**Kick-off: lighted magnetic separator for sample tubes**

Cell-culture labs tag cells with magnetic beads, draw them to the tube's wall and pipette off the clear liquid. They need a small bench block that does this and lights the tube so the user can see the liquid. We expect to sell 1,500 a year as mid-priced lab equipment, so cost matters, but not above reliability.

**Tubes, one at a time**
- 50 mL conical: 29.3 mm across, 114 to 115 mm long, with a 32 mm neck over the top 10 mm; filled to 30 mL.
- 15 mL conical: 16.9 x 120 mm; filled to 10 mL.
- 5 mL round: 12 x 75 mm; filled to 3 mL.
- Each goes straight in and out with under 3 N and leaves at least 10 mm to grip.

**Function**
- Liquid clear within 15 minutes. Pulling the plug must not spoil a run.
- The 50 mL tube is visible from the front over a width of at least 20 mm and the full height of its liquid.
- The light switches at 2 to 5 N, shows from above that it is on, and warms the sample by less than 2 °C in a run.
- Field outside the sides and back below 30 mT.

**Supply**
- Our stock 5 V, 1 A adapter with a 5.5 x 2.1 mm plug, centre positive. A wrong adapter must do no lasting harm.

**Size and handling**
- At most 100 mm wide, 90 mm deep and 135 mm high without tube and plug; under 2 kg.
- Stands on a 10° slope.
- Takes 50 N from a hand on the top, a tube pushed home or a thumb on the switch, and a 100 g sideways shock in shipping.

**Environment**
- 4 to 40 °C. Wiped with 70% alcohol, never immersed.
- 50 mL spilled on the top or around the tube stays out of the case.

Processes and suppliers are open.

**Design reasoning**

**What a run asks of the field**

The field must reach all the liquid. In the 50 mL tube the cone holds about 3 mL and the other 27 mL stand over a bore of about 540 mm², so 30 mL rises 65 mm. With 1 mm tube walls, 10 mL in the 15 mL tube rises about 70 mm and 3 mL in the 5 mL tube about 40 mm. I choose magnets 88 mm high, starting level with the tips of the two long tubes.

An electromagnet loses. For 0.3 T across 36 mm it needs 0.3 x 0.036 / μ0 = 8,600 ampere-turns. In 440 mm² of copper, with turns about 245 mm long, that is 20 A/mm² and about 700 W, against the adapter's 5 W and beside a sample that may warm by 2 °C. A pulled plug would also end the run. Permanent magnets it is.

One magnet behind the tube would leave the front wall about 30 mm from the only pole. I use three NdFeB N42 blocks, 88 x 24 x 10 mm: one on each side of the large tube, turning north to it, and one at the rear, turning south. I estimate up to 0.34 T in the large tube, with the pull directed into its wall all round. That is still to be tested.

A U-shaped steel yoke, 6.35 mm thick, closes the circuit behind the blocks and holds down the field outside. I estimate 1.5 T in the steel.

**One channel for three tubes**

Three stations in a row, with magnets between them and at both ends, need 64 mm of hole mouths, 40 mm of magnets and six gaps of 2.2 mm. That is 117 mm before any yoke, and the limit is 100. As only one tube is used at a time, three overlapping lobes share one channel and one set of magnets.

The lobes measure 30.2, 17.2 and 12.7 mm just above the tubes' tapered or round ends, which leaves at least 0.9, 0.3 and 0.7 mm of play. A 0.5° draft opens them upward, so a tube cannot wedge. Below the bevelled mouth, the necks between the lobes are at most 15.3 and 10.6 mm wide, less than the 16.9 and 12 mm tubes, so a small tube cannot tip into the large lobe.

The two deep floors lie 100 mm down. The 50 mL tube's wide neck begins 104 mm above its tip, so the tube stands on its tip. On that floor the 5 mL tube would end 25 mm below the top. Its floor is therefore 37 mm higher, and the magnets still cover 51 mm of it.

The channel's wall is 1.4 mm thick. The side poles are 2.3 mm from the large lobe at the magnets' top and 2.9 mm at the tube's shoulder. At least 0.82 mm of air remains between magnet and wall, the least being behind the 15 mL lobe.

**A skin without a joint where liquid lands**

A separate liner dropped into the top would put a seam right under the pipette. So the top, front and channel are one shell, broken only by the button's hole. In front of the tube's tip the floor falls at 22° to the sill of the viewing slot, and spills run out, all but a few drops.

The cover wraps the sides, back and underside. At the seam, a lip under the shell's top and a ledge behind its front overlap the other piece with a 0.5 mm gap, filled with neutral-cure silicone. Repair means slitting that bond.

**Holding a heavy core**

Yoke, magnets and spacers weigh 0.73 + 0.47 + 0.05 = 1.25 kg. A 100 g shock makes 1,230 N of that, too much for one end, so the core is held at both. Below, four M3 screws hold it to a chassis with four legs. Above, four 3 mm dowels enter bosses of the shell. Shared evenly, that is about 153 N at each of the eight points.

The chassis's legs are ribbed down to 4.8 mm above their ends, where 153 x 4.8 / 19.3 gives 38 MPa. Without ribs, their roots would see 97 MPa, more than PC-ABS bears.

Two crossed ribs, 14 mm long, stiffen each dowel boss down to 4 mm above its open end. Pressed at that end, the boss reaches 153 x 4 / 24.8 = 25 MPa just below the ribs and 153 x 10 / 47 = 33 MPa at its root. Without ribs, the root would see 153 x 10 / 26.3 = 58 MPa, about the yield of PC. If the dowels press with their tips instead, they themselves reach 153 x 8 / 2.65 = 460 MPa, which plain stainless pins may not bear, so they are hardened.

The bosses stand on the yoke's upper edge, so a hand on the top presses largely on steel. Two posts under the deep lobes carry the push of a tube in either of them down to the cover's floor.

**Light from behind the ridge**

A lamp under the tube would light mainly the tip. A strip of five white LEDs stands on the rear magnet, behind the ridge between the small lobes, 30 to 102 mm above the bench. It shines through the opal wall, which spreads the light. At 16 mA each, the lamps take 5 x 0.016 x 5 V = 0.4 W.

**A switch under one skin**

A panel switch would need its own seal. One silicone piece forms cap, dish and sealing skirt over a 2.6 N tactile switch. Its skirt is squeezed by 15% between top and control board. The cap lies at least 1.2 mm below the top, away from stray hands. Each press toggles the lamps and a green LED that glows through the closed top.

The supply board carries a resettable fuse, a polarity diode and a zener that trips the fuse on too many volts.

**Processes for 1,500 a year**

- Shell, cover and chassis are injection moulded, which gives smooth, wipeable faces. All need draft and even walls. The shell is opal PC, the cover tinted PC with one side core for the plug hole, the chassis PC-ABS.
- The button is compression moulded, parted away from its sealing rim.
- Yoke and spacers are laser cut and bent, with no tooling of their own. The yoke is mild steel, zinc-plated; the spacers are aluminium, which leaves the field alone.
- The three circuit boards are etched FR4, with their surface-mounted parts placed by machine.
- Magnets, dowels, screws, washers, feet, switch, socket and connectors are bought.

**Order of assembly**

1. Press the dowels into the yoke and glue in the spacers.
2. Screw the yoke to the chassis while nothing is magnetic.
3. Let each magnet down in a non-magnetic jig, along the deck and a spacer's edge. At about 0.6 T a block pulls 0.6² x 0.00211 / 2μ0 = 300 N, too much for fingers.
4. Fit the supply board and lamp strip.
5. Fit button and control board in the upturned shell, and lower it onto the dowels.
6. Plug in the harness and try the light while the back is open.
7. Lay the sealant, push the cover on from below, screw it and add the feet.

**Check against the brief**

- *Tubes:* met. They stand 14, 20 and 12 mm proud or more, and only their weight resists, under 1 N.
- *Clear in 15 minutes:* to be tested. The 5 mL tube's lobe lies furthest from a magnet, up to 4 mm.
- *Unplugged run:* met. The magnets are permanent, so only the light goes out.
- *View:* met. The slot is 24.5 mm wide at the top and 22.7 mm just above its rounded lower corners, and it starts below the tube's tip. The small tubes are seen only through their necks.
- *Switch:* about 3.3 N, to be tested. The green light shows from above.
- *Warming:* to be tested. 0.4 W for 900 s is 360 J, or 0.6 °C if it all stays in the core.
- *Field:* estimated under 20 mT at sides and back, to be tested. At the open slot I estimate about 90 mT. Either field can disturb pacemakers. That stays open: before release the case needs a warning, which isn't in the model yet, with a safe distance worked out from the measured field.
- *Supply:* the plug fits; wrong adapters to be tested.
- *Size and mass:* met, at 88 x 77.5 x 122 mm and about 1.45 kg.
- *Slope:* met. The centre of mass is about 66 mm up and 22 mm ahead of the rear feet's centres, so it tips at about 18°.
- *50 N loads:* to be tested. Under a pushed tube, a 34 mm wide strip of the 2 mm floor between the feet sees 29 MPa.
- *100 g shock:* to be tested. Shared evenly, it brings the legs to 38 MPa and the dowel bosses to 33 MPa. The eight points may share it unevenly, so each separator also ships in fitted foam.
- *Spills:* missed. The plug hole has 0.75 mm of clearance and no seal, so liquid running down the back can get in. Before release, the socket must move out of the case, onto a short lead that is sealed and anchored in the cover's back. The lead's seal and anchor, its way through the cover as that is pushed on, and its connection to the supply board have still to be worked out. The model doesn't have this change yet: its socket still sits inside the case. The seals at the seam and the button are to be tested.
- *Alcohol and temperature:* to be tested.
- *Cost:* not costed.

design.py (build123d, millimetres) builds the pieces and their assembly, and ends with product, the parts list, where each made piece names the folder of its shop programs. Its other words: bodies: what moves as one, the first standing still; joins: how the copies of a body hold; joints: a tree, each at 0 in the pose drawn; loose: taken away before the rest moves; followers: pushed along until they touch; cables: drawn only; order: each copy with the way it comes from, and how far; show: about six seconds of the product at work; tube: a soft hose that may be pinched shut; prop: only held or worked on; yearly: how many are made in a year; spec: the ratings, loads, sizes and flows of such a product.

FILE: design.py
"""Lighted magnetic separator for one 50, 15 or 5 mL tube."""
from math import cos, radians, sin, tan

from build123d import *


# Outside; the top front edge lies on y = 0
WIDTH, DEPTH, HEIGHT = 88, 76.5, 122
CORNER_R, BOTTOM_R, FRONT_R, RIM_R = 12, 9.5, 8, 0.8
WALL, SEAM, PLAY, ROOT_R = 2, 0.25, 0.3, 0.5
TAPER, DRAFT = 1, 0.5  # of the tub; of the front, the channel and all bosses
FOOT_D, FOOT_H = 10, 2
FEET = [(x, y) for x in (-26, 26) for y in (7, 59)]

# Lap all round the seam: a lip under the shell's top, and a ledge in the cover behind the shell's front
BOND, LIP_T, LIP_Z = 0.5, 1.4, 114  # room for the sealant
LEDGE_W, LEDGE_T, LEDGE_Z = 4.5, 1, 113.5

# Channel; its floor falls to the sill of the viewing slot, so that spills run out
SILL_Z, FALL, FLOOR_R, SLOT_W, LEAD_IN = 16, 22, 5, 24.5, 0.5
FLOOR_Z = 22  # above the sill, so that a capped 50 mL tube stands on it
CHANNEL_WALL = 1.4  # thin at the poles and before the lamps
# Lobes: centre, least diameter, floor, height of the tube's tip. Their draft widens the mouths, so they stand further apart to keep their ridges
LOBES = [((0, 18.5), 30.2, FLOOR_Z, 15),  # hole for a 50 mL conical tube, 29.3 x 115
         ((-7.3, 36.2), 17.2, FLOOR_Z, 22),  # hole for a 15 mL conical tube, 16.9 x 120
         ((9.9, 35), 12.7, 59, 6)]  # hole for a 5 mL round tube, 12 x 75
TUBE_AT = LOBES[0][0]

# Button, and the pilot light that glows through the top
BUTTON_AT, BUTTON_D, BUTTON_TOP, BUTTON_R = (-29, 61.5), 8, 120.8, 0.3
DISH_D, DISH_DEPTH, DISH_LAND = 15.5, 1.6, 0.4
BAR_W, BAR_DEPTH = 1, 0.35
SKIRT_D, SKIRT_WALL, WEB_T, STEM_D, VENT = 17.4, 1.5, 0.8, 5, 1.5
SQUEEZE_FOOT, SQUEEZE_RIM = 1, 0.15  # 15% of the skirt's free height
PILOT_AT = (0, 48)

# Framed panel and plug hole in the back
PANEL_W, PANEL_H, PANEL_Z, FRAME_W, FRAME_DEPTH, LINE_W = 63, 21, 21, 3, 0.5, 0.8
PLUG_X, PLUG_HOLE = 12, (12, 11)
PLUG_GRIP, PLUG_COLLAR, PLUG_DIMPLE, CABLE_D = (10.5, 19, 9.5), (8.5, 5), 6, 4

# Magnetic circuit, an open quadrupole: the side blocks flank the wide lobe and turn north to it, the rear one south.
# In the 50 mL tube the field rises from its null to 0.34 T, and its gradient points into the wall all round, at 7 to 27 T/m; 0.3 to 0.5 T in the small tubes.
MAGNET_T, MAGNET_W, MAGNET_L, GLUE = 10, 24, 88, 0.1
POLE_X, POLE_Y, SIDE_MAGNET_Y, CORE_Z = 18, 47.6, 17, 22  # pole faces, and the lower end of magnets and yoke
YOKE_T, YOKE_R, YOKE_FRONT = 6.35, 8, 4
YOKE_X, YOKE_Y, CORE_TOP = POLE_X + MAGNET_T + GLUE, POLE_Y + MAGNET_T + GLUE, CORE_Z + MAGNET_L  # inside faces
SPACER_T, SPACER_R, SPACER_PLAY = 3.04, 5.5, 0.4
SPACER_X, SPACER_Y = MAGNET_W / 2 + SPACER_PLAY, SIDE_MAGNET_Y + MAGNET_W / 2  # the edges that guide the magnets
YOKE_HOLES = [(s * (YOKE_X + YOKE_T / 2), y) for s in (-1, 1) for y in (12.5, 40)]  # screws below, dowels above
TAP_D, TAP_DRILL, TAP_DEPTH, DRILL_DEPTH = 3, 2.5, 8, 10  # M3
DOWEL_D, DOWEL_L, DOWEL_REAM, DOWEL_BOSS_D, DOWEL_SOCKET = 3, 16, 2.98, 6.4, 3.2
DOWEL_RIB = (14, 1.2)  # crosses each dowel's boss both ways, under the shell's top

# Chassis, a U-shaped plinth under the yoke and the magnets
CHASSIS_X, CHASSIS_FRONT, CHASSIS_BACK, CHASSIS_Z, CHASSIS_R = 38.5, 5, 63.5, 11, 3
BAY_X, BAY_Y, WINDOW_W, DECK_T, RIB_T = 18.3, 48.8, 14, 2.5, 1.4
LEG_X, LEG_ROWS = 25, (21, 48)
LEGS, DECK_Z = [(s * LEG_X, y) for s in (-1, 1) for y in LEG_ROWS], CORE_Z - DECK_T

# Screw seats
CLEAR_D, HEAD_ROOM, SEAT_WALL, CUP_Z = 3.4, 6.2, 1.6, 4.6
BOSS_D, BOSS_HOLE, SMALL_BOSS_D, SMALL_BOSS_HOLE = 5.8, 2.4, 4.4, 1.8
LARGE_WASHER_HOLE, LARGE_WASHER_D, LARGE_WASHER_T = 3.2, 9, 0.8
PROPS = [at for at, *_ in LOBES[:2]]  # bosses under the two deep lobes
CUPS, CUP_D, CUP_TOP = LEGS + PROPS, HEAD_ROOM + 2 * SEAT_WALL, CUP_Z + SEAT_WALL
BASE_Z, SHELL_INSET = FOOT_H + WALL, WALL + SEAM

# Boards, the level ones at the z of their top faces, with switch, socket and harness plug
BOARD_T, BOARD_R, BOARD_HOLE, WIRE_HOLE, WIRE_PITCH = 1.6, 1, 2.4, 0.7, 3.7
SWITCH_W, SWITCH_BODY_H, SWITCH_H, SWITCH_KNOB, SWITCH_TRAVEL, SWITCH_PINS = 6, 3.5, 4.3, 3.5, 0.25, (8, 4.5)
FREE_TRAVEL = 0.3  # of the button, before it meets the switch
CONTROL_Z, SUPPLY_Z = 113.4, 10.6
CONTROL_OUTLINE = [(-39.3, 49), (-2.6, 49), (-2.6, 46.3), (14.5, 46.3), (14.5, 71.8), (-33.5, 71.8), (-39.3, 66)]
CONTROL_SCREWS = [(-36.3, 52.3), (-19.8, 68.8), (11, 68.8)]  # the first two straddle the button
SUPPLY_OUTLINE = [(-10.5, 40.5), (19, 40.5), (19, 53.5), (26, 53.5), (26, 70), (-10.5, 70)]
SUPPLY_SCREWS, HARNESS_AT = [(-6.5, 56), (22, 57.5)], (0, 67)
LAMP_X, LAMP_W, LAMP_ENDS, LAMP_WIRE_Z, LAMP_WIRE_Y = 4.25, 8, (15, 108), 18, 43  # the strip stands behind the ridge between the small lobes
LAMP_HEIGHTS = range(30, 103, 18)
HEADER, HEADER_PIN_Y, HEADER_PITCH, HEADER_HOLE = (7.9, 4.5, 6), 0.55, 2, 0.75  # JST PH
HOUSING, HOUSING_Z, HOUSING_GRIP = (6.8, 3.4, 6.5), 1.5, 0.05
SOCKET_W, SOCKET_L, SOCKET_H, SOCKET_AXIS, SOCKET_FRONT, PIN_L = 9, 14.5, 11, 6.5, 13.7, 3.5
BARREL_D, BARREL_BORE, BARREL_L = 5.5, 2.1, 9.5  # DC plug 5.5 x 2.1
SOCKET_TABS, SOCKET_SLOT = [((0, 0), 0), ((0, -6), 0), ((4.7, -3), 90)], (3, 1)
MOUTH_Y, PLUG_Z = 70, SUPPLY_Z + SOCKET_AXIS
SOCKET_AT = (PLUG_X, MOUTH_Y - SOCKET_FRONT)

# The user's 50 mL tube, uncapped
TUBE_D, TUBE_L, TUBE_WALL, CONE_D, CONE_L, TIP_D, NECK_D, NECK_L = 29.3, 114, 1, 27.8, 15, 5, 32, 10

UP = (Align.CENTER, Align.CENTER, Align.MIN)
DOWN = (Align.CENTER, Align.CENTER, Align.MAX)
SLOPE = tan(radians(DRAFT))


def tub(inset):
    """The tapered body inside sides, back and underside; it runs on past the front."""
    with BuildPart() as body:
        with BuildSketch(Plane((0, DEPTH - inset, HEIGHT), x_dir=(1, 0, 0), z_dir=(0, 0, -1))):
            RectangleRounded(WIDTH - 2 * inset, DEPTH + 2 * CORNER_R, CORNER_R - inset, align=(Align.CENTER, Align.MIN))
        extrude(amount=HEIGHT - FOOT_H - inset, taper=TAPER)
        fillet(body.edges().group_by(Axis.Z)[0], BOTTOM_R - inset)
    return body.part


def brow(inset, reach=WIDTH):
    """The body under the top and behind the front; it runs on past sides, back and underside."""
    with BuildPart() as body:
        with BuildSketch(Plane.YZ) as side:
            top, back = HEIGHT - inset, DEPTH + reach
            Polygon((inset - (top + reach) * SLOPE, -reach), (back, -reach), (back, top), (inset, top), align=None)
            fillet(side.vertices().group_by(Axis.Y)[-1].sort_by(Axis.X)[0], FRONT_R - inset)
        extrude(amount=reach, both=True)
    return body.part


def studs(places, d, root, tip):
    """Drafted bosses or core pins, d across at their tips."""
    with BuildPart() as pins:
        with Locations(*[Location((x, y, root), (0 if tip > root else 180, 0, 0)) for x, y in places]):
            Cone(d / 2 + abs(tip - root) * SLOPE, d / 2, abs(tip - root), align=UP)
    return pins.part


def roots(edges, room):
    """Those of the edges that lie on the walls of room."""
    return [edge for edge in edges if room.shell().distance_to(edge @ 0.5) < 0.001]


def channel(wall):
    """The three lobes and the viewing slot, grown by wall."""
    fall, reach = radians(FALL), TUBE_AT[1] + WALL
    start = SILL_Z + (TUBE_AT[1] + (HEIGHT - SILL_Z) * SLOPE) * tan(fall) - wall / cos(fall)
    with BuildPart() as body:
        for at, d, floor, tip in LOBES:
            lobe = studs([at], d + 2 * wall - 2 * (tip + wall) * SLOPE, HEIGHT, floor - wall)
            add(lobe.fillet(FLOOR_R + wall, lobe.edges().group_by(Axis.Z)[0]))
        with BuildSketch(Plane.XZ.offset(-TUBE_AT[1])) as slot:
            with Locations((0, start + HEIGHT)):
                Trapezoid(SLOT_W + 2 * (wall + SILL_Z * SLOPE), HEIGHT, 90 - DRAFT, rotation=180, align=(Align.CENTER, Align.MIN))
            fillet(slot.vertices().group_by(Axis.Y)[0], FLOOR_R + wall)
        extrude(amount=reach / cos(fall), dir=(0, -cos(fall), -sin(fall)))
    return body.part


def lip():
    """Hangs from the shell's top, inside the cover's sides and back."""
    inset = WALL + BOND + LIP_T
    with BuildPart() as rim:
        add(tub(WALL + BOND))
        split(bisect_by=Plane.XY.offset(LIP_Z))
        with BuildSketch(Plane.XY.offset(LIP_Z)):
            with Locations((0, DEPTH - inset)):
                RectangleRounded(WIDTH - 2 * inset, DEPTH + CORNER_R, CORNER_R - inset, align=(Align.CENTER, Align.MAX))
        extrude(amount=HEIGHT - LIP_Z, taper=DRAFT, mode=Mode.SUBTRACT)
    return rim.part


def make_shell():
    under, room, floor_under = HEIGHT - WALL, brow(WALL), FLOOR_Z - CHANNEL_WALL
    with BuildPart() as shell:
        add(tub(SHELL_INSET))
        add(room, mode=Mode.SUBTRACT)
        add(studs(YOKE_HOLES, DOWEL_BOSS_D, HEIGHT, CORE_TOP) + studs(CONTROL_SCREWS, SMALL_BOSS_D, HEIGHT, CONTROL_Z))
        fillet(roots(shell.edges(Select.NEW), room), ROOT_R)
        for size in (DOWEL_RIB, DOWEL_RIB[::-1]):  # they start within the top and end level with the lip
            with BuildSketch(Plane.XY.offset(HEIGHT - WALL / 2)):
                with Locations(*YOKE_HOLES):
                    Rectangle(*size)
            extrude(amount=LIP_Z - (HEIGHT - WALL / 2), taper=DRAFT)
        add(lip())
        add(channel(CHANNEL_WALL))
        add(studs(PROPS, BOSS_D, floor_under, CUP_TOP))
        add(brow(0), mode=Mode.INTERSECT)
        add(channel(0), mode=Mode.SUBTRACT)
        top, front = shell.faces().sort_by(Axis.Z)[-1], shell.faces().filter_by(lambda f: f.normal_at().Y < -0.5 and f.center().Y < 2 * WALL)
        fillet([e for e in top.edges() + front.edges() if abs(e.center().X) < SLOT_W / 2 + PLAY and e.center().Y < TUBE_AT[1] / 2], LEAD_IN)
        for at, d, floor, tip in LOBES:
            mouth = d / 2 + (HEIGHT - floor - tip) * SLOPE
            with Locations((*at, HEIGHT)):
                Cone(mouth - LEAD_IN, mouth + LEAD_IN, 2 * LEAD_IN, align=DOWN, mode=Mode.SUBTRACT)
        with Locations((*BUTTON_AT, HEIGHT)):
            Hole(DISH_D / 2, WALL)
        add(studs(YOKE_HOLES, DOWEL_SOCKET, CORE_TOP, under), mode=Mode.SUBTRACT)
        with Locations(*[(*at, CORE_TOP) for at in YOKE_HOLES]):
            Cone(DOWEL_SOCKET / 2 + LEAD_IN, DOWEL_SOCKET / 2, LEAD_IN, align=UP, mode=Mode.SUBTRACT)
        add(studs(PROPS, BOSS_HOLE, CUP_TOP, floor_under), mode=Mode.SUBTRACT)
        add(studs(CONTROL_SCREWS, SMALL_BOSS_HOLE, CONTROL_Z, under), mode=Mode.SUBTRACT)
    return shell.part


def ledge():
    """A drafted slab behind the shell's front, of which the cover keeps a strip along its sides and floor."""
    with BuildPart() as slab:
        with BuildSketch(Plane.YZ):
            with Locations((WALL + BOND - (HEIGHT - WALL) * SLOPE, 0)):
                Trapezoid(LEDGE_T + 2 * LEDGE_Z * SLOPE, LEDGE_Z, 90 - DRAFT, align=Align.MIN)
        extrude(amount=WIDTH, both=True)
        add(tub(WALL + LEDGE_W), mode=Mode.SUBTRACT)
    return slab.part


def make_cover():
    lean = radians(TAPER)
    back = Plane((0, DEPTH - (HEIGHT - PANEL_Z) * tan(lean), PANEL_Z), x_dir=(-1, 0, 0), z_dir=(0, cos(lean), -sin(lean)))
    inner_w, inner_h = PANEL_W - 2 * FRAME_W, PANEL_H - 2 * FRAME_W
    with BuildPart() as cover:
        add(tub(0))
        add(brow(0), mode=Mode.INTERSECT)
        faces = cover.faces()
        rim = [faces.sort_by(Axis.Z)[-1], *faces.filter_by(lambda f: abs(f.center().X) < 1 and f.normal_at().Y < -0.5)]
        fillet([e for f in rim for e in f.edges() if sum(e in g.edges() for g in rim) == 1], RIM_R)
        add(tub(WALL) - ledge(), mode=Mode.SUBTRACT)
        add(studs(CUPS, CUP_D, BASE_Z, CUP_TOP))
        fillet(cover.edges(Select.LAST).group_by(Axis.Z)[0], PLAY)
        add(studs(CUPS, HEAD_ROOM, FOOT_H, CUP_Z), mode=Mode.SUBTRACT)
        with Locations(*[(*at, CUP_Z) for at in CUPS]):
            Hole(CLEAR_D / 2, SEAT_WALL)
        with BuildSketch(back):
            RectangleRounded(PANEL_W, PANEL_H, 1)
            Rectangle(inner_w, inner_h, mode=Mode.SUBTRACT)
            with Locations((-PLUG_X, PLUG_Z + PLUG_HOLE[1] / 2 - PANEL_Z)):
                Rectangle(PLUG_X + inner_w / 2, LINE_W, align=(Align.MIN, Align.MAX))
        extrude(amount=FRAME_DEPTH, both=True, dir=(0, 1, 0), mode=Mode.SUBTRACT)
        with BuildSketch(Plane.XZ.offset(-DEPTH)):
            with Locations((PLUG_X, PLUG_Z)):
                RectangleRounded(*PLUG_HOLE, 1)
        extrude(amount=DEPTH - MOUTH_Y, mode=Mode.SUBTRACT)
    return cover.part


def plinth(inset, top):
    """The chassis's body, open to the front round the channel."""
    half = [(BAY_X, BAY_Y), (BAY_X, CHASSIS_FRONT), (CHASSIS_X, CHASSIS_FRONT), (CHASSIS_X, CHASSIS_BACK)]
    with BuildPart() as body:
        with BuildSketch(Plane.XY.offset(CHASSIS_Z)) as plan:
            Polygon(*half, *[(-x, y) for x, y in half[::-1]], align=None)
            fillet(plan.vertices(), CHASSIS_R)
            offset(amount=-inset)
        extrude(amount=top - CHASSIS_Z, taper=TAPER)
    return body.part


def make_chassis():
    with BuildPart() as chassis:
        with BuildSketch(Plane.XY.offset(DECK_Z)):  # ribs across the legs and from leg to leg
            with Locations((0, sum(LEG_ROWS) / 2)):
                with GridLocations(0, LEG_ROWS[1] - LEG_ROWS[0], 1, 2):
                    Rectangle(WIDTH, RIB_T)
                with GridLocations(2 * LEG_X, 0, 2, 1):
                    Rectangle(RIB_T, LEG_ROWS[1] - LEG_ROWS[0])
        extrude(amount=CHASSIS_Z - DECK_Z, taper=DRAFT)
        add(plinth(0, CORE_Z), mode=Mode.INTERSECT)
        add(plinth(0, CORE_Z) - plinth(WALL, DECK_Z))
        add(studs(LEGS, BOSS_D, DECK_Z, CUP_TOP) + studs(SUPPLY_SCREWS, SMALL_BOSS_D, DECK_Z, SUPPLY_Z))
        fillet(chassis.edges().filter_by_position(Axis.Z, DECK_Z - 0.01, DECK_Z + 0.01).filter_by(Plane.XY), ROOT_R)
        add(studs(LEGS, BOSS_HOLE, CUP_TOP, DECK_Z) + studs(SUPPLY_SCREWS, SMALL_BOSS_HOLE, SUPPLY_Z, DECK_Z), mode=Mode.SUBTRACT)
        with Locations(*[(*at, CORE_Z) for at in YOKE_HOLES]):
            Hole(CLEAR_D / 2, DECK_T)
        with BuildSketch(Plane.XY.offset(CHASSIS_Z)):  # window for the socket
            with Locations((PLUG_X, SOCKET_AT[1] - WALL)):
                RectangleRounded(WINDOW_W, DEPTH / 2, 1, align=(Align.CENTER, Align.MIN))
        extrude(amount=CORE_Z - CHASSIS_Z, taper=TAPER, mode=Mode.SUBTRACT)
    return chassis.part


def make_button():
    """Cap, dish and sealing skirt in one unbroken skin, at its free height; the dish is the web that returns the cap."""
    foot, shoulder, dish = CONTROL_Z - SQUEEZE_FOOT, HEIGHT - WALL + SQUEEZE_RIM, HEIGHT - DISH_DEPTH
    tip, web = CONTROL_Z + SWITCH_H + FREE_TRAVEL, dish - WEB_T
    cap, rim, skirt, bore = BUTTON_D / 2, DISH_D / 2, SKIRT_D / 2, SKIRT_D / 2 - SKIRT_WALL
    with BuildPart() as button:
        with BuildSketch(Plane.XZ):
            with BuildLine():
                Polyline((cap, dish), (cap, BUTTON_TOP), (0, BUTTON_TOP), (0, tip), (STEM_D / 2, tip), (STEM_D / 2, web), (bore, web), (bore, foot),
                         (skirt, foot), (skirt, shoulder), (rim, shoulder), (rim, HEIGHT), (rim - DISH_LAND, HEIGHT))
                TangentArc((cap, dish), (rim - DISH_LAND, HEIGHT), tangent=(1, 0))
            make_face()
        revolve(axis=Axis.Z)
        fillet(button.edges().filter_by_position(Axis.Z, BUTTON_TOP - 0.01, BUTTON_TOP + 0.01), BUTTON_R)
        with Locations((0, bore, foot)):  # lets the air out from under the cap, on the dry side
            Box(VENT, 3 * SKIRT_WALL, VENT, align=UP, mode=Mode.SUBTRACT)
        with BuildSketch(Plane.XY.offset(BUTTON_TOP)):
            SlotCenterPoint((0, BUTTON_D / 4), (0, 0), BAR_W)
        extrude(amount=-BAR_DEPTH, mode=Mode.SUBTRACT)
    return button.part


def bent_plate(x, y, radius, thick):
    """The section of a plate bent round inside faces at x and y, on both sides of the origin."""
    with BuildSketch() as section:
        RectangleRounded(2 * (x + thick), 2 * (y + thick), radius + thick)
        RectangleRounded(2 * x, 2 * y, radius, mode=Mode.SUBTRACT)
    return section.sketch


def make_yoke():
    with BuildPart() as yoke:
        with BuildSketch():
            add(bent_plate(YOKE_X, YOKE_Y, YOKE_R, YOKE_T))
            split(bisect_by=Plane.XZ.offset(-YOKE_FRONT), keep=Keep.BOTTOM)
        extrude(amount=MAGNET_L)
        with Locations(*YOKE_HOLES):
            Cylinder(TAP_D / 2, TAP_DEPTH, align=UP, mode=Mode.SUBTRACT)
            Cylinder(TAP_DRILL / 2, DRILL_DEPTH, align=UP, mode=Mode.SUBTRACT)
        with Locations(*[(*at, MAGNET_L) for at in YOKE_HOLES]):
            Hole(DOWEL_REAM / 2, DRILL_DEPTH)
    return yoke.part


def make_spacer():
    """Lines a corner of the yoke: one edge guides the rear magnet, the other stops a side magnet, which is drawn toward it."""
    with BuildPart() as spacer:
        with BuildSketch():
            add(bent_plate(YOKE_X - SPACER_T, YOKE_Y - SPACER_T, SPACER_R, SPACER_T))
            with Locations((SPACER_X, SPACER_Y)):
                Rectangle(WIDTH, DEPTH, align=Align.MIN, mode=Mode.INTERSECT)
        extrude(amount=MAGNET_L)
    return spacer.part


def board_blank(outline, screws):
    with BuildSketch() as blank:
        Polygon(*outline, align=None)
        fillet(blank.vertices(), BOARD_R)
        with Locations(*screws):
            Circle(BOARD_HOLE / 2, mode=Mode.SUBTRACT)
    return blank.sketch


def make_control_board():  # switch, latch and pilot light
    with BuildPart() as board:
        with BuildSketch():
            add(board_blank(CONTROL_OUTLINE, CONTROL_SCREWS))
            with Locations(HARNESS_AT), GridLocations(WIRE_PITCH, 0, 3, 1):
                Circle(WIRE_HOLE / 2, mode=Mode.SUBTRACT)
        extrude(amount=BOARD_T)
    return board.part


def make_supply_board():  # socket, fuse and guards against a wrong adapter
    with BuildPart() as board:
        with BuildSketch():
            add(board_blank(SUPPLY_OUTLINE, SUPPLY_SCREWS))
            with Locations(Location(SOCKET_AT, 180)), Locations(*[Location(at, turn) for at, turn in SOCKET_TABS]):
                SlotOverall(*SOCKET_SLOT, mode=Mode.SUBTRACT)
            with Locations(HARNESS_AT), GridLocations(HEADER_PITCH, 0, 3, 1):
                Circle(HEADER_HOLE / 2, mode=Mode.SUBTRACT)
            with Locations((LAMP_X, LAMP_WIRE_Y)), GridLocations(WIRE_PITCH, 0, 2, 1):
                Circle(WIRE_HOLE / 2, mode=Mode.SUBTRACT)
        extrude(amount=BOARD_T)
    return board.part


def make_lamp_board():  # an upright row of white LEDs that lights all three tubes from behind, through the opal wall
    with BuildPart() as board:
        with BuildSketch():
            with Locations((LAMP_X, sum(LAMP_ENDS) / 2)):
                RectangleRounded(LAMP_W, LAMP_ENDS[1] - LAMP_ENDS[0], BOARD_R)
            with Locations((LAMP_X, LAMP_WIRE_Z)), GridLocations(WIRE_PITCH, 0, 2, 1):
                Circle(WIRE_HOLE / 2, mode=Mode.SUBTRACT)
        extrude(amount=BOARD_T)
    return board.part


# Bought parts
def make_magnet():
    with BuildPart() as magnet:
        Box(MAGNET_W, MAGNET_T, MAGNET_L, align=UP)
        chamfer(magnet.edges(), 0.4)
    return magnet.part


def make_switch_body():
    with BuildPart() as body:
        Box(SWITCH_W, SWITCH_W, SWITCH_BODY_H, align=UP)
        with Locations((0, 0, SWITCH_BODY_H)):
            Hole(SWITCH_KNOB / 2 + 0.1, 1.3)
        with GridLocations(0, SWITCH_PINS[1], 1, 2):
            Box(SWITCH_PINS[0] + 1, 0.7, 0.3, align=UP)
    return body.part


def make_switch_plunger():
    with BuildPart() as plunger:
        with Locations((0, 0, SWITCH_H)):
            Cylinder(SWITCH_KNOB / 2, 1.6, align=DOWN)
    return plunger.part


def make_harness_header():
    with BuildPart() as header:
        with Locations((0, -HEADER_PIN_Y)):
            Box(*HEADER, align=UP)
        with Locations((0, -HEADER_PIN_Y, HOUSING_Z)):
            Box(*HOUSING, align=UP, mode=Mode.SUBTRACT)
        with GridLocations(HEADER_PITCH, 0, 3, 1):
            Box(0.5, 0.5, PIN_L, align=DOWN)
    return header.part


def make_harness_plug():
    with BuildPart() as housing:
        with Locations((0, -HEADER_PIN_Y, HOUSING_Z)):
            Box(HOUSING[0] + HOUSING_GRIP, HOUSING[1] + HOUSING_GRIP, HOUSING[2], align=UP)
    return housing.part


def make_socket_body():
    mouth = Plane.XZ.offset(SOCKET_FRONT)
    with BuildPart() as body:
        with BuildSketch(mouth):
            Rectangle(SOCKET_W, SOCKET_H, align=(Align.CENTER, Align.MIN))
        extrude(amount=-3.5)
        with BuildSketch(mouth):
            Rectangle(SOCKET_W, SOCKET_AXIS, align=(Align.CENTER, Align.MIN))
            with Locations((0, SOCKET_AXIS)):
                Circle(4.05)
        extrude(amount=-SOCKET_L)
        with Locations(mouth), Locations((0, SOCKET_AXIS)):
            Cylinder(3.2, BARREL_L, align=DOWN, mode=Mode.SUBTRACT)
        with Locations(Location(*SOCKET_TABS[2])):
            Box(2.4, 0.8, 2 * PIN_L, mode=Mode.SUBTRACT)
    return body.part


def make_socket_contacts():
    with BuildPart() as contacts:
        with Locations(Plane.XZ.offset(SOCKET_FRONT - BARREL_L)), Locations((0, SOCKET_AXIS)):
            Cylinder(1, BARREL_L - 1, align=UP)
        fillet(contacts.edges().group_by(Axis.Y)[0], 0.6)
        with Locations(*[Location(at, turn) for at, turn in SOCKET_TABS]):
            Box(2.4, 0.4, PIN_L, align=DOWN)
        with Locations(Location(*SOCKET_TABS[2])):
            Box(2.4, 0.4, PIN_L, align=UP)
    return contacts.part


def make_plug_grip():
    wide, long, high = PLUG_GRIP
    with BuildPart() as grip:
        Box(wide, long, high, align=(Align.CENTER, Align.MIN, Align.CENTER))
        fillet(grip.edges(), 0.8)
        with Locations((0, 0.65 * long, high / 2)):
            Hole(PLUG_DIMPLE / 2, 0.4)
    return grip.part


def make_plug_collar():
    with BuildPart() as collar:
        with Locations(Plane.XZ.offset(-PLUG_GRIP[1])):
            Cylinder(PLUG_COLLAR[0] / 2, PLUG_COLLAR[1], align=DOWN)
        fillet(collar.edges().group_by(Axis.Y)[-1], 1.2)
        with Locations(Plane.XZ.offset(-PLUG_GRIP[1] - 0.4 * PLUG_COLLAR[1])):
            Torus(PLUG_COLLAR[0] / 2, 0.5, mode=Mode.SUBTRACT)
    return collar.part


def make_plug_barrel():
    with BuildPart() as barrel:
        with BuildSketch(Plane.XZ):
            Circle(BARREL_D / 2)
            Circle(BARREL_BORE / 2, mode=Mode.SUBTRACT)
        extrude(amount=BARREL_L)
    return barrel.part


def make_tube():
    neck = TUBE_L - NECK_L
    with BuildPart() as tube:
        with BuildSketch(Plane.XZ):
            Polygon((0, 0), (TIP_D / 2, 0), (CONE_D / 2, CONE_L), (TUBE_D / 2, neck), (NECK_D / 2, neck), (NECK_D / 2, TUBE_L), (TUBE_D / 2 - TUBE_WALL, TUBE_L),
                    (CONE_D / 2 - TUBE_WALL, CONE_L + TUBE_WALL / 2), ((TIP_D - TUBE_WALL) / 2, TUBE_WALL), (0, TUBE_WALL), align=None)
        revolve(axis=Axis.Z)
    return tube.part


def make_screw(d, length, head_d, head_h):
    """Pan head with a cross recess."""
    with BuildPart() as screw:
        Cylinder(head_d / 2, head_h, align=UP)
        fillet(screw.edges().group_by(Axis.Z)[-1], 0.5 * head_h)
        Cylinder(d / 2, length, align=DOWN)
        with Locations((0, 0, head_h)), PolarLocations(0, 2, angular_range=180):
            Box(0.5 * head_d, 0.2 * d, 0.6 * head_h, align=DOWN, mode=Mode.SUBTRACT)
    return screw.part


def make_large_washer_washer():
    with BuildPart() as washer:
        Cylinder(LARGE_WASHER_D / 2, LARGE_WASHER_T, align=(Align.CENTER, Align.CENTER, Align.MIN))
        fillet(washer.edges().filter_by(GeomType.CIRCLE).sort_by(Axis.Z)[-1], 0.2 * LARGE_WASHER_T)  # the punch rolls one edge over
        Hole(LARGE_WASHER_HOLE / 2)
    return washer.part


def make_dowel():
    with BuildPart() as dowel:
        Cylinder(DOWEL_D / 2, DOWEL_L, align=UP)
        chamfer(dowel.edges().filter_by(GeomType.CIRCLE), 0.3)
    return dowel.part


def make_foot():
    with BuildPart() as foot:
        Cone(0.42 * FOOT_D, FOOT_D / 2, FOOT_H, align=DOWN)
    return foot.part


if __name__ == "__main__":
    magnet, spacer, washer, dowel, foot = make_magnet(), make_spacer(), make_large_washer_washer(), make_dowel(), make_foot()
    yoke_screw, case_screw, board_screw = make_screw(3, 10, 5.6, 2.4), make_screw(2.9, 9.5, 5.5, 2.4), make_screw(2.2, 6, 4.2, 1.8)
    switch, header = Location((*BUTTON_AT, CONTROL_Z)), Location((*HARNESS_AT, SUPPLY_Z))
    socket, plug = Location((*SOCKET_AT, SUPPLY_Z), 180), Location((PLUG_X, MOUTH_Y, PLUG_Z))
    from_below = (180, 0, 0)
    assembly = Compound(children=[
        Location() * make_shell(),  # Shell-1
        Location() * make_cover(),  # Cover-1
        Location() * make_chassis(),  # Chassis-1
        Location((0, 0, CORE_Z)) * make_yoke(),  # Yoke-1
        Location((0, POLE_Y + MAGNET_T / 2, CORE_Z)) * magnet,  # Magnet-1
        *[Location((s * (POLE_X + MAGNET_T / 2), SIDE_MAGNET_Y, CORE_Z), 90 * s) * magnet for s in (-1, 1)],  # Magnet
        *[Location((0, 0, z), (0, turn, 0)) * spacer for z, turn in ((CORE_TOP, 180), (CORE_Z, 0))],  # Spacer
        *[Location((*at, CORE_TOP - DOWEL_L / 2)) * dowel for at in YOKE_HOLES],  # Dowel
        Location(BUTTON_AT) * make_button(),  # Button-1
        Location((0, 0, CONTROL_Z - BOARD_T)) * make_control_board(),  # Control board-1
        switch * make_switch_body(),  # Switch body-1
        switch * make_switch_plunger(),  # Switch plunger-1
        Location((0, POLE_Y - GLUE, 0), (90, 0, 0)) * make_lamp_board(),  # Lamp board-1
        Location((0, 0, SUPPLY_Z - BOARD_T)) * make_supply_board(),  # Supply board-1
        header * make_harness_header(),  # Harness header-1
        header * make_harness_plug(),  # Harness plug-1
        socket * make_socket_body(),  # Socket body-1
        socket * make_socket_contacts(),  # Socket contacts-1
        plug * make_plug_grip(),  # Plug grip-1
        plug * make_plug_collar(),  # Plug collar-1
        plug * make_plug_barrel(),  # Plug barrel-1
        *[Location((*at, DECK_Z), from_below) * washer for at in YOKE_HOLES],  # Washer
        *[Location((*at, DECK_Z - LARGE_WASHER_T), from_below) * yoke_screw for at in YOKE_HOLES],  # Yoke screw
        *[Location((*at, CUP_Z), from_below) * case_screw for at in CUPS],  # Case screw
        *[Location((*at, SUPPLY_Z - BOARD_T), from_below) * board_screw for at in SUPPLY_SCREWS],  # Board screw
        *[Location((*at, CONTROL_Z - BOARD_T), from_below) * board_screw for at in CONTROL_SCREWS],  # Board screw
        *[Location((*at, FOOT_H)) * foot for at in FEET],  # Foot
        Location((*TUBE_AT, FLOOR_Z)) * make_tube(),  # Tube-1
    ])

SWITCH = "tactile switch 6 x 6 x 4.3, surface mount, 2.6 N"
SOCKET = "DC barrel socket 5.5 x 2.1, for boards, 24 V 2.5 A"
PLUG = "DC plug 5.5 x 2.1 on the lead of a plug-in power supply, 5 V 1 A"
ABOVE, BELOW, BEHIND, IN_FRONT = [0, 0, 1], [0, 0, -1], [0, 1, 0], [0, -1, 0]
TUBE_LIFT, TUBE_HOLD = HEIGHT - FLOOR_Z + 4, [TUBE_AT[0] + NECK_D / 2, TUBE_AT[1], FLOOR_Z + TUBE_L - NECK_L / 2]
KEY_TRAVEL, KEY_AT = FREE_TRAVEL + SWITCH_TRAVEL, [*BUTTON_AT, BUTTON_TOP]
PLUG_PULL, PLUG_HOLD = 16, [PLUG_X + PLUG_GRIP[0] / 2, DEPTH + 9, PLUG_Z]
PLUG_END = MOUTH_Y + PLUG_GRIP[1] + PLUG_COLLAR[1]
HARNESS_BOW, LAMP_LOOP = 16, 10  # slack of the wires


def copies(name, *numbers):
    return [f"{name}-{n}" for n in numbers]


def put(names, way, travel):
    return {"put": names, "from": way, "travel": travel}


product = {
    "name": "Lighted magnetic tube separator",
    "yearly": 1500,
    "pieces": {
        "Shell": {"folder": "shell", "material": "PC", "finish": "#f2efe8 plastic"},
        "Cover": {"folder": "cover", "material": "PC", "finish": "#0a168c plastic"},
        "Chassis": {"folder": "chassis", "material": "PC-ABS", "finish": "#f2efe8 plastic"},
        "Button": {"folder": "button", "material": "silicone", "finish": "#f2efe8 rubber"},  # 50 Shore A
        "Yoke": {"folder": "yoke", "material": "mild steel S235", "finish": "zinc steel"},
        "Spacer": {"folder": "spacer", "material": "aluminium 5052-H32", "finish": "aluminium"},
        "Control board": {"folder": "control_board", "material": "FR4", "finish": "green plastic"},
        "Supply board": {"folder": "supply_board", "material": "FR4", "finish": "green plastic"},
        "Lamp board": {"folder": "lamp_board", "material": "FR4", "finish": "white plastic"},
        "Magnet": {"bought": "block magnet 88 x 24 x 10, NdFeB N42, nickel-plated, magnetised through its thickness", "material": "NdFeB", "finish": "nickel", "grams": 158},
        "Switch body": {"bought": SWITCH, "material": "pa6", "finish": "black plastic", "grams": 0.25},
        "Switch plunger": {"bought": SWITCH, "material": "pom", "finish": "grey plastic", "grams": 0.025},
        "Harness header": {"bought": "JST B3B-PH-K header, 3 ways, 2 mm pitch, 2 A", "material": "pa6", "finish": "white plastic", "grams": 0.2},
        "Harness plug": {"bought": "JST PHR-3 housing with crimped contacts, 3 ways, 2 A", "material": "pa6", "finish": "white plastic", "grams": 0.15},
        "Socket body": {"bought": SOCKET, "material": "pbt", "finish": "black plastic", "grams": 1.23},
        "Socket contacts": {"bought": SOCKET, "material": "brass, nickel-plated", "finish": "nickel", "grams": 0.42},
        "Plug grip": {"bought": PLUG, "material": "pvc", "finish": "black plastic", "grams": 3},
        "Plug collar": {"bought": PLUG, "material": "pvc", "finish": "#f0326e plastic", "grams": 0.3},
        "Plug barrel": {"bought": PLUG, "material": "brass, nickel-plated", "finish": "nickel", "grams": 1.2},
        "Dowel": {"bought": "hardened parallel pin ISO8734 3x16, martensitic stainless steel", "material": "stainless steel, hardened", "finish": "stainless steel", "grams": 0.88},
        "Washer": {"bought": "large or penny washer ISO7093 M3, 9 x 0.8, zinc steel", "material": "mild steel", "finish": "zinc steel", "grams": 0.35},
        "Yoke screw": {"bought": "ISO7045 M3x10", "finish": "stainless steel"},  # with a locking patch; 0.4 N m leaves 12 MPa under the washer
        "Case screw": {"bought": "TAPPING 2.9x9.5", "finish": "stainless steel"},
        "Board screw": {"bought": "TAPPING 2.2x6", "finish": "stainless steel"},
        "Foot": {"bought": "FOOT 10x2", "finish": "black rubber"},
        "Tube": {"bought": "conical centrifuge tube 50 mL, 29.3 x 114", "material": "PP", "finish": "clear", "grams": 10, "prop": True},
    },
    "bodies": {"frame": ["Chassis-1"], "key": ["Button-1"], "plunger": ["Switch plunger-1"], "plug": ["Plug grip-1", "Plug collar-1", "Plug barrel-1"], "tube": ["Tube-1"]},
    "joins": [
        *[[name, "Yoke-1", "glue"] for name in copies("Magnet", 1, 2, 3) + copies("Spacer", 1, 2)],  # each magnet also pulls itself onto the steel with about 300 N
        *[[name, "Cover-1", "glue"] for name in copies("Foot", 1, 2, 3, 4)],
        *[[name, "Yoke-1", "press"] for name in copies("Dowel", 1, 2, 3, 4)],  # they steady the core's top in the shell's bosses
        ["Shell-1", "Cover-1", "glue"],  # neutral-cure silicone fills the lap all round: it seals the seam, ties the cover's edges and is slit for repair
        ["Lamp board-1", "Magnet-1", "glue"],  # insulating transfer tape on its bare back
        ["Switch body-1", "Control board-1", "solder"],
        ["Harness header-1", "Supply board-1", "solder"],
        ["Harness plug-1", "Harness header-1", "press"],
        ["Socket body-1", "Supply board-1", "solder"],  # it is the socket's three terminals that are soldered
    ],
    "joints": [
        {"name": "press", "type": "slide", "on": "frame", "moves": "key", "at": KEY_AT, "axis": BELOW, "range": [0, KEY_TRAVEL]},  # only the cap moves, on its web; the skirt stays clamped
        {"name": "click", "type": "slide", "on": "frame", "moves": "plunger", "at": [*BUTTON_AT, CONTROL_Z + SWITCH_H], "axis": BELOW, "range": [0, SWITCH_TRAVEL]},
        {"name": "unplug", "type": "slide", "on": "frame", "moves": "plug", "at": [PLUG_X, MOUTH_Y, PLUG_Z], "axis": BEHIND, "range": [0, PLUG_PULL], "loose": True},  # the socket's spring contact holds it
        {"name": "lift", "type": "slide", "on": "frame", "moves": "tube", "at": [*TUBE_AT, FLOOR_Z], "axis": ABOVE, "range": [0, TUBE_LIFT], "loose": True},
    ],
    "followers": [{"joint": "click", "between": ["Switch plunger-1", "Button-1"], "toward": -1}],
    "cables": [
        {"d": CABLE_D, "finish": "black rubber", "through": [
            ["plug", [PLUG_X, PLUG_END, PLUG_Z], BEHIND], ["frame", [45, 112, 14], [1, -0.2, 0]], ["frame", [119, 42, 20], [0.7, -0.65, 0.35]],
            ["frame", [166, -8, 44], [0, -1, 0]], ["frame", [104, -27, 10], [-1, 0.15, -0.45]], ["frame", [83, -23, 3], [-0.2, -1, 0.4]],
            ["frame", [95, -38, 17], [0.5, -0.8, 0.6]], ["frame", [108, -81, 30], [0.1, -1, 0]]]},
        *[{"d": 1, "finish": f"{colour} plastic", "through": [  # supply, ground and lamp return, behind the yoke
            ["frame", [HARNESS_AT[0] + k * HEADER_PITCH, HARNESS_AT[1], SUPPLY_Z + HOUSING_Z + HOUSING[2]], ABOVE],
            ["frame", [HARNESS_AT[0] + k * HEADER_PITCH - HARNESS_BOW, HARNESS_AT[1], HEIGHT / 2], ABOVE],
            ["frame", [HARNESS_AT[0] + k * WIRE_PITCH, HARNESS_AT[1], CONTROL_Z - BOARD_T], ABOVE]]}
          for k, colour in ((-1, "red"), (0, "black"), (1, "yellow"))],
        *[{"d": 1, "finish": f"{colour} plastic", "through": [  # the lamps' return and supply, under the channel
            ["frame", [x, LAMP_WIRE_Y, SUPPLY_Z], ABOVE], ["frame", [x, LAMP_WIRE_Y - LAMP_LOOP, LAMP_ENDS[0]], ABOVE],
            ["frame", [x, POLE_Y - GLUE - BOARD_T, LAMP_WIRE_Z], BEHIND]]}
          for x, colour in ((LAMP_X - WIRE_PITCH / 2, "yellow"), (LAMP_X + WIRE_PITCH / 2, "red"))],
    ],
    "order": [
        put(["Chassis-1"], ABOVE, 30),
        {"group": "yoke", "steps": [{"put": ["Yoke-1"]}, put(copies("Dowel", 1, 2, 3, 4), ABOVE, 20), put(copies("Spacer", 1, 2), IN_FRONT, 70)]},
        put(["@yoke"], ABOVE, 20),
        put(copies("Washer", 1, 2, 3, 4), BELOW, 30),
        put(copies("Yoke screw", 1, 2, 3, 4), BELOW, 30),
        put(["Magnet-1"], IN_FRONT, 70),  # a non-magnetic screw jig lets each block down square onto its glue, along the deck and a spacer's edge
        *[{"put": [name], "path": [[inward, 0, 0], [0, -40, 0]]} for name, inward in (("Magnet-2", POLE_X), ("Magnet-3", -POLE_X))],
        {"group": "supply", "steps": [{"put": ["Supply board-1"]}, put(["Socket body-1", "Socket contacts-1"], ABOVE, 20), put(["Harness header-1"], ABOVE, 20)]},
        put(["@supply"], BELOW, 30),
        put(copies("Board screw", 1, 2), BELOW, 20),
        put(["Lamp board-1"], IN_FRONT, 60),
        {"group": "control", "steps": [{"put": ["Control board-1"]}, put(["Switch body-1", "Switch plunger-1"], ABOVE, 20)]},
        {"group": "top", "steps": [{"put": ["Shell-1"]}, put(["Button-1"], BELOW, 130), put(["@control"], BELOW, 130), put(copies("Board screw", 3, 4, 5), BELOW, 130)]},
        put(["@top"], ABOVE, 130),
        {"put": ["Harness plug-1"], "path": [[0, 0, 5], [0, 20, 0]]},  # the back is still open, and the light is tried now
        put(["Cover-1"], BELOW, 130),
        put(copies("Case screw", 1, 2, 3, 4, 5, 6), BELOW, 20),
        put(copies("Foot", 1, 2, 3, 4), BELOW, 10),
        put(["Plug grip-1", "Plug collar-1", "Plug barrel-1"], BEHIND, 30),
        put(["Tube-1"], ABOVE, TUBE_LIFT),
    ],
    "show": [
        {"move": {"lift": TUBE_LIFT}, "seconds": 1.2}, {"move": {"press": KEY_TRAVEL}, "seconds": 0.4}, {"light": True, "seconds": 0.4},
        {"move": {"press": 0}, "seconds": 0.4}, {"move": {"lift": 0}, "seconds": 2}, {"light": True, "seconds": 1.6},
    ],
    "spec": {
        "size": [WIDTH, None, None], "grams": 1450, "volts": 5, "watts": 0.5,
        "loads": [{"on": "Shell-1", "newtons": 50, "way": BELOW, "at": [WIDTH / 3, DEPTH / 2, HEIGHT]},  # a hand that steadies it
                  {"on": "Shell-1", "newtons": 50, "way": BELOW, "at": [*TUBE_AT, FLOOR_Z]},  # a tube pushed hard onto the floor
                  {"on": "Control board-1", "newtons": 50, "way": BELOW, "at": [*BUTTON_AT, CONTROL_Z]}],  # a thumb's full force on the button
        "mates": [["Shell-1", "tube 50 hole"], ["Shell-1", "tube 15 hole"], ["Shell-1", "12x75 hole"]],
        "wetted": ["Tube-1"], "meets": ["water", "ethanol"], "range_c": [4, 40],  # only the tube touches the sample; the case is wiped with 70% ethanol
        "acts": [
            {"act": "push in the supply plug", "joint": "unplug", "from": PLUG_PULL, "to": 0, "grip": "Plug grip-1", "at": PLUG_HOLD, "hold": "Cover-1",
             "by": ["spring contact of the bought socket"], "curve": [[PLUG_PULL, 0], [BARREL_L, 0.5], [6, 10], [4.5, 7], [0.3, 7], [0, 15]], "source": "usual for barrel plugs, 5 to 20 N"},
            {"act": "key press", "joint": "press", "from": 0, "to": KEY_TRAVEL, "grip": "Button-1", "at": KEY_AT, "hold": "Cover-1",
             "by": ["silicone web of the button", "snap dome of the bought switch"], "curve": [[0, 0], [FREE_TRAVEL, 0.4], [0.45, 3.2], [0.52, 2.2], [KEY_TRAVEL, 3.5]],
             "source": "web worked, 1.3 N a mm; 2.6 N of the dome from the switch's rating"},
            {"act": "lower the 50 mL tube into its lobe", "joint": "lift", "from": TUBE_LIFT, "to": 0, "grip": "Tube-1", "at": TUBE_HOLD, "hold": "Cover-1",
             "by": ["weight"], "curve": [[TUBE_LIFT, -0.1], [0.5, -0.1], [0, 0.1]], "source": "worked, empty; 30 mL add 0.3 N"},
            {"act": "tube from hole", "joint": "lift", "from": 0, "to": TUBE_LIFT, "grip": "Tube-1", "at": TUBE_HOLD, "hold": "Cover-1",
             "by": ["weight"], "curve": [[0, 0.1], [TUBE_LIFT, 0.1]], "source": "worked, empty; 30 mL add 0.3 N"},
            *[{"act": "tube from hole", "mate": mate, "from": 0, "to": HEIGHT - floor, "at": [*at, HEIGHT], "hold": "Cover-1",
               "by": ["weight"], "curve": [[0, weight], [HEIGHT - floor, weight]], "source": "worked, filled"}
              for (at, _, floor, _), mate, weight in zip(LOBES[1:], ("tube 15", "12x75"), (0.2, 0.07))],
            {"act": "pull the supply plug", "joint": "unplug", "from": 0, "to": PLUG_PULL, "grip": "Plug grip-1", "at": PLUG_HOLD, "hold": "Cover-1",
             "by": ["spring contact of the bought socket"], "curve": [[0, 8], [0.5, 7], [4.5, 7], [6.5, 0.5], [PLUG_PULL, 0]], "source": "usual for barrel plugs, 5 to 20 N"},
        ],
    },
}
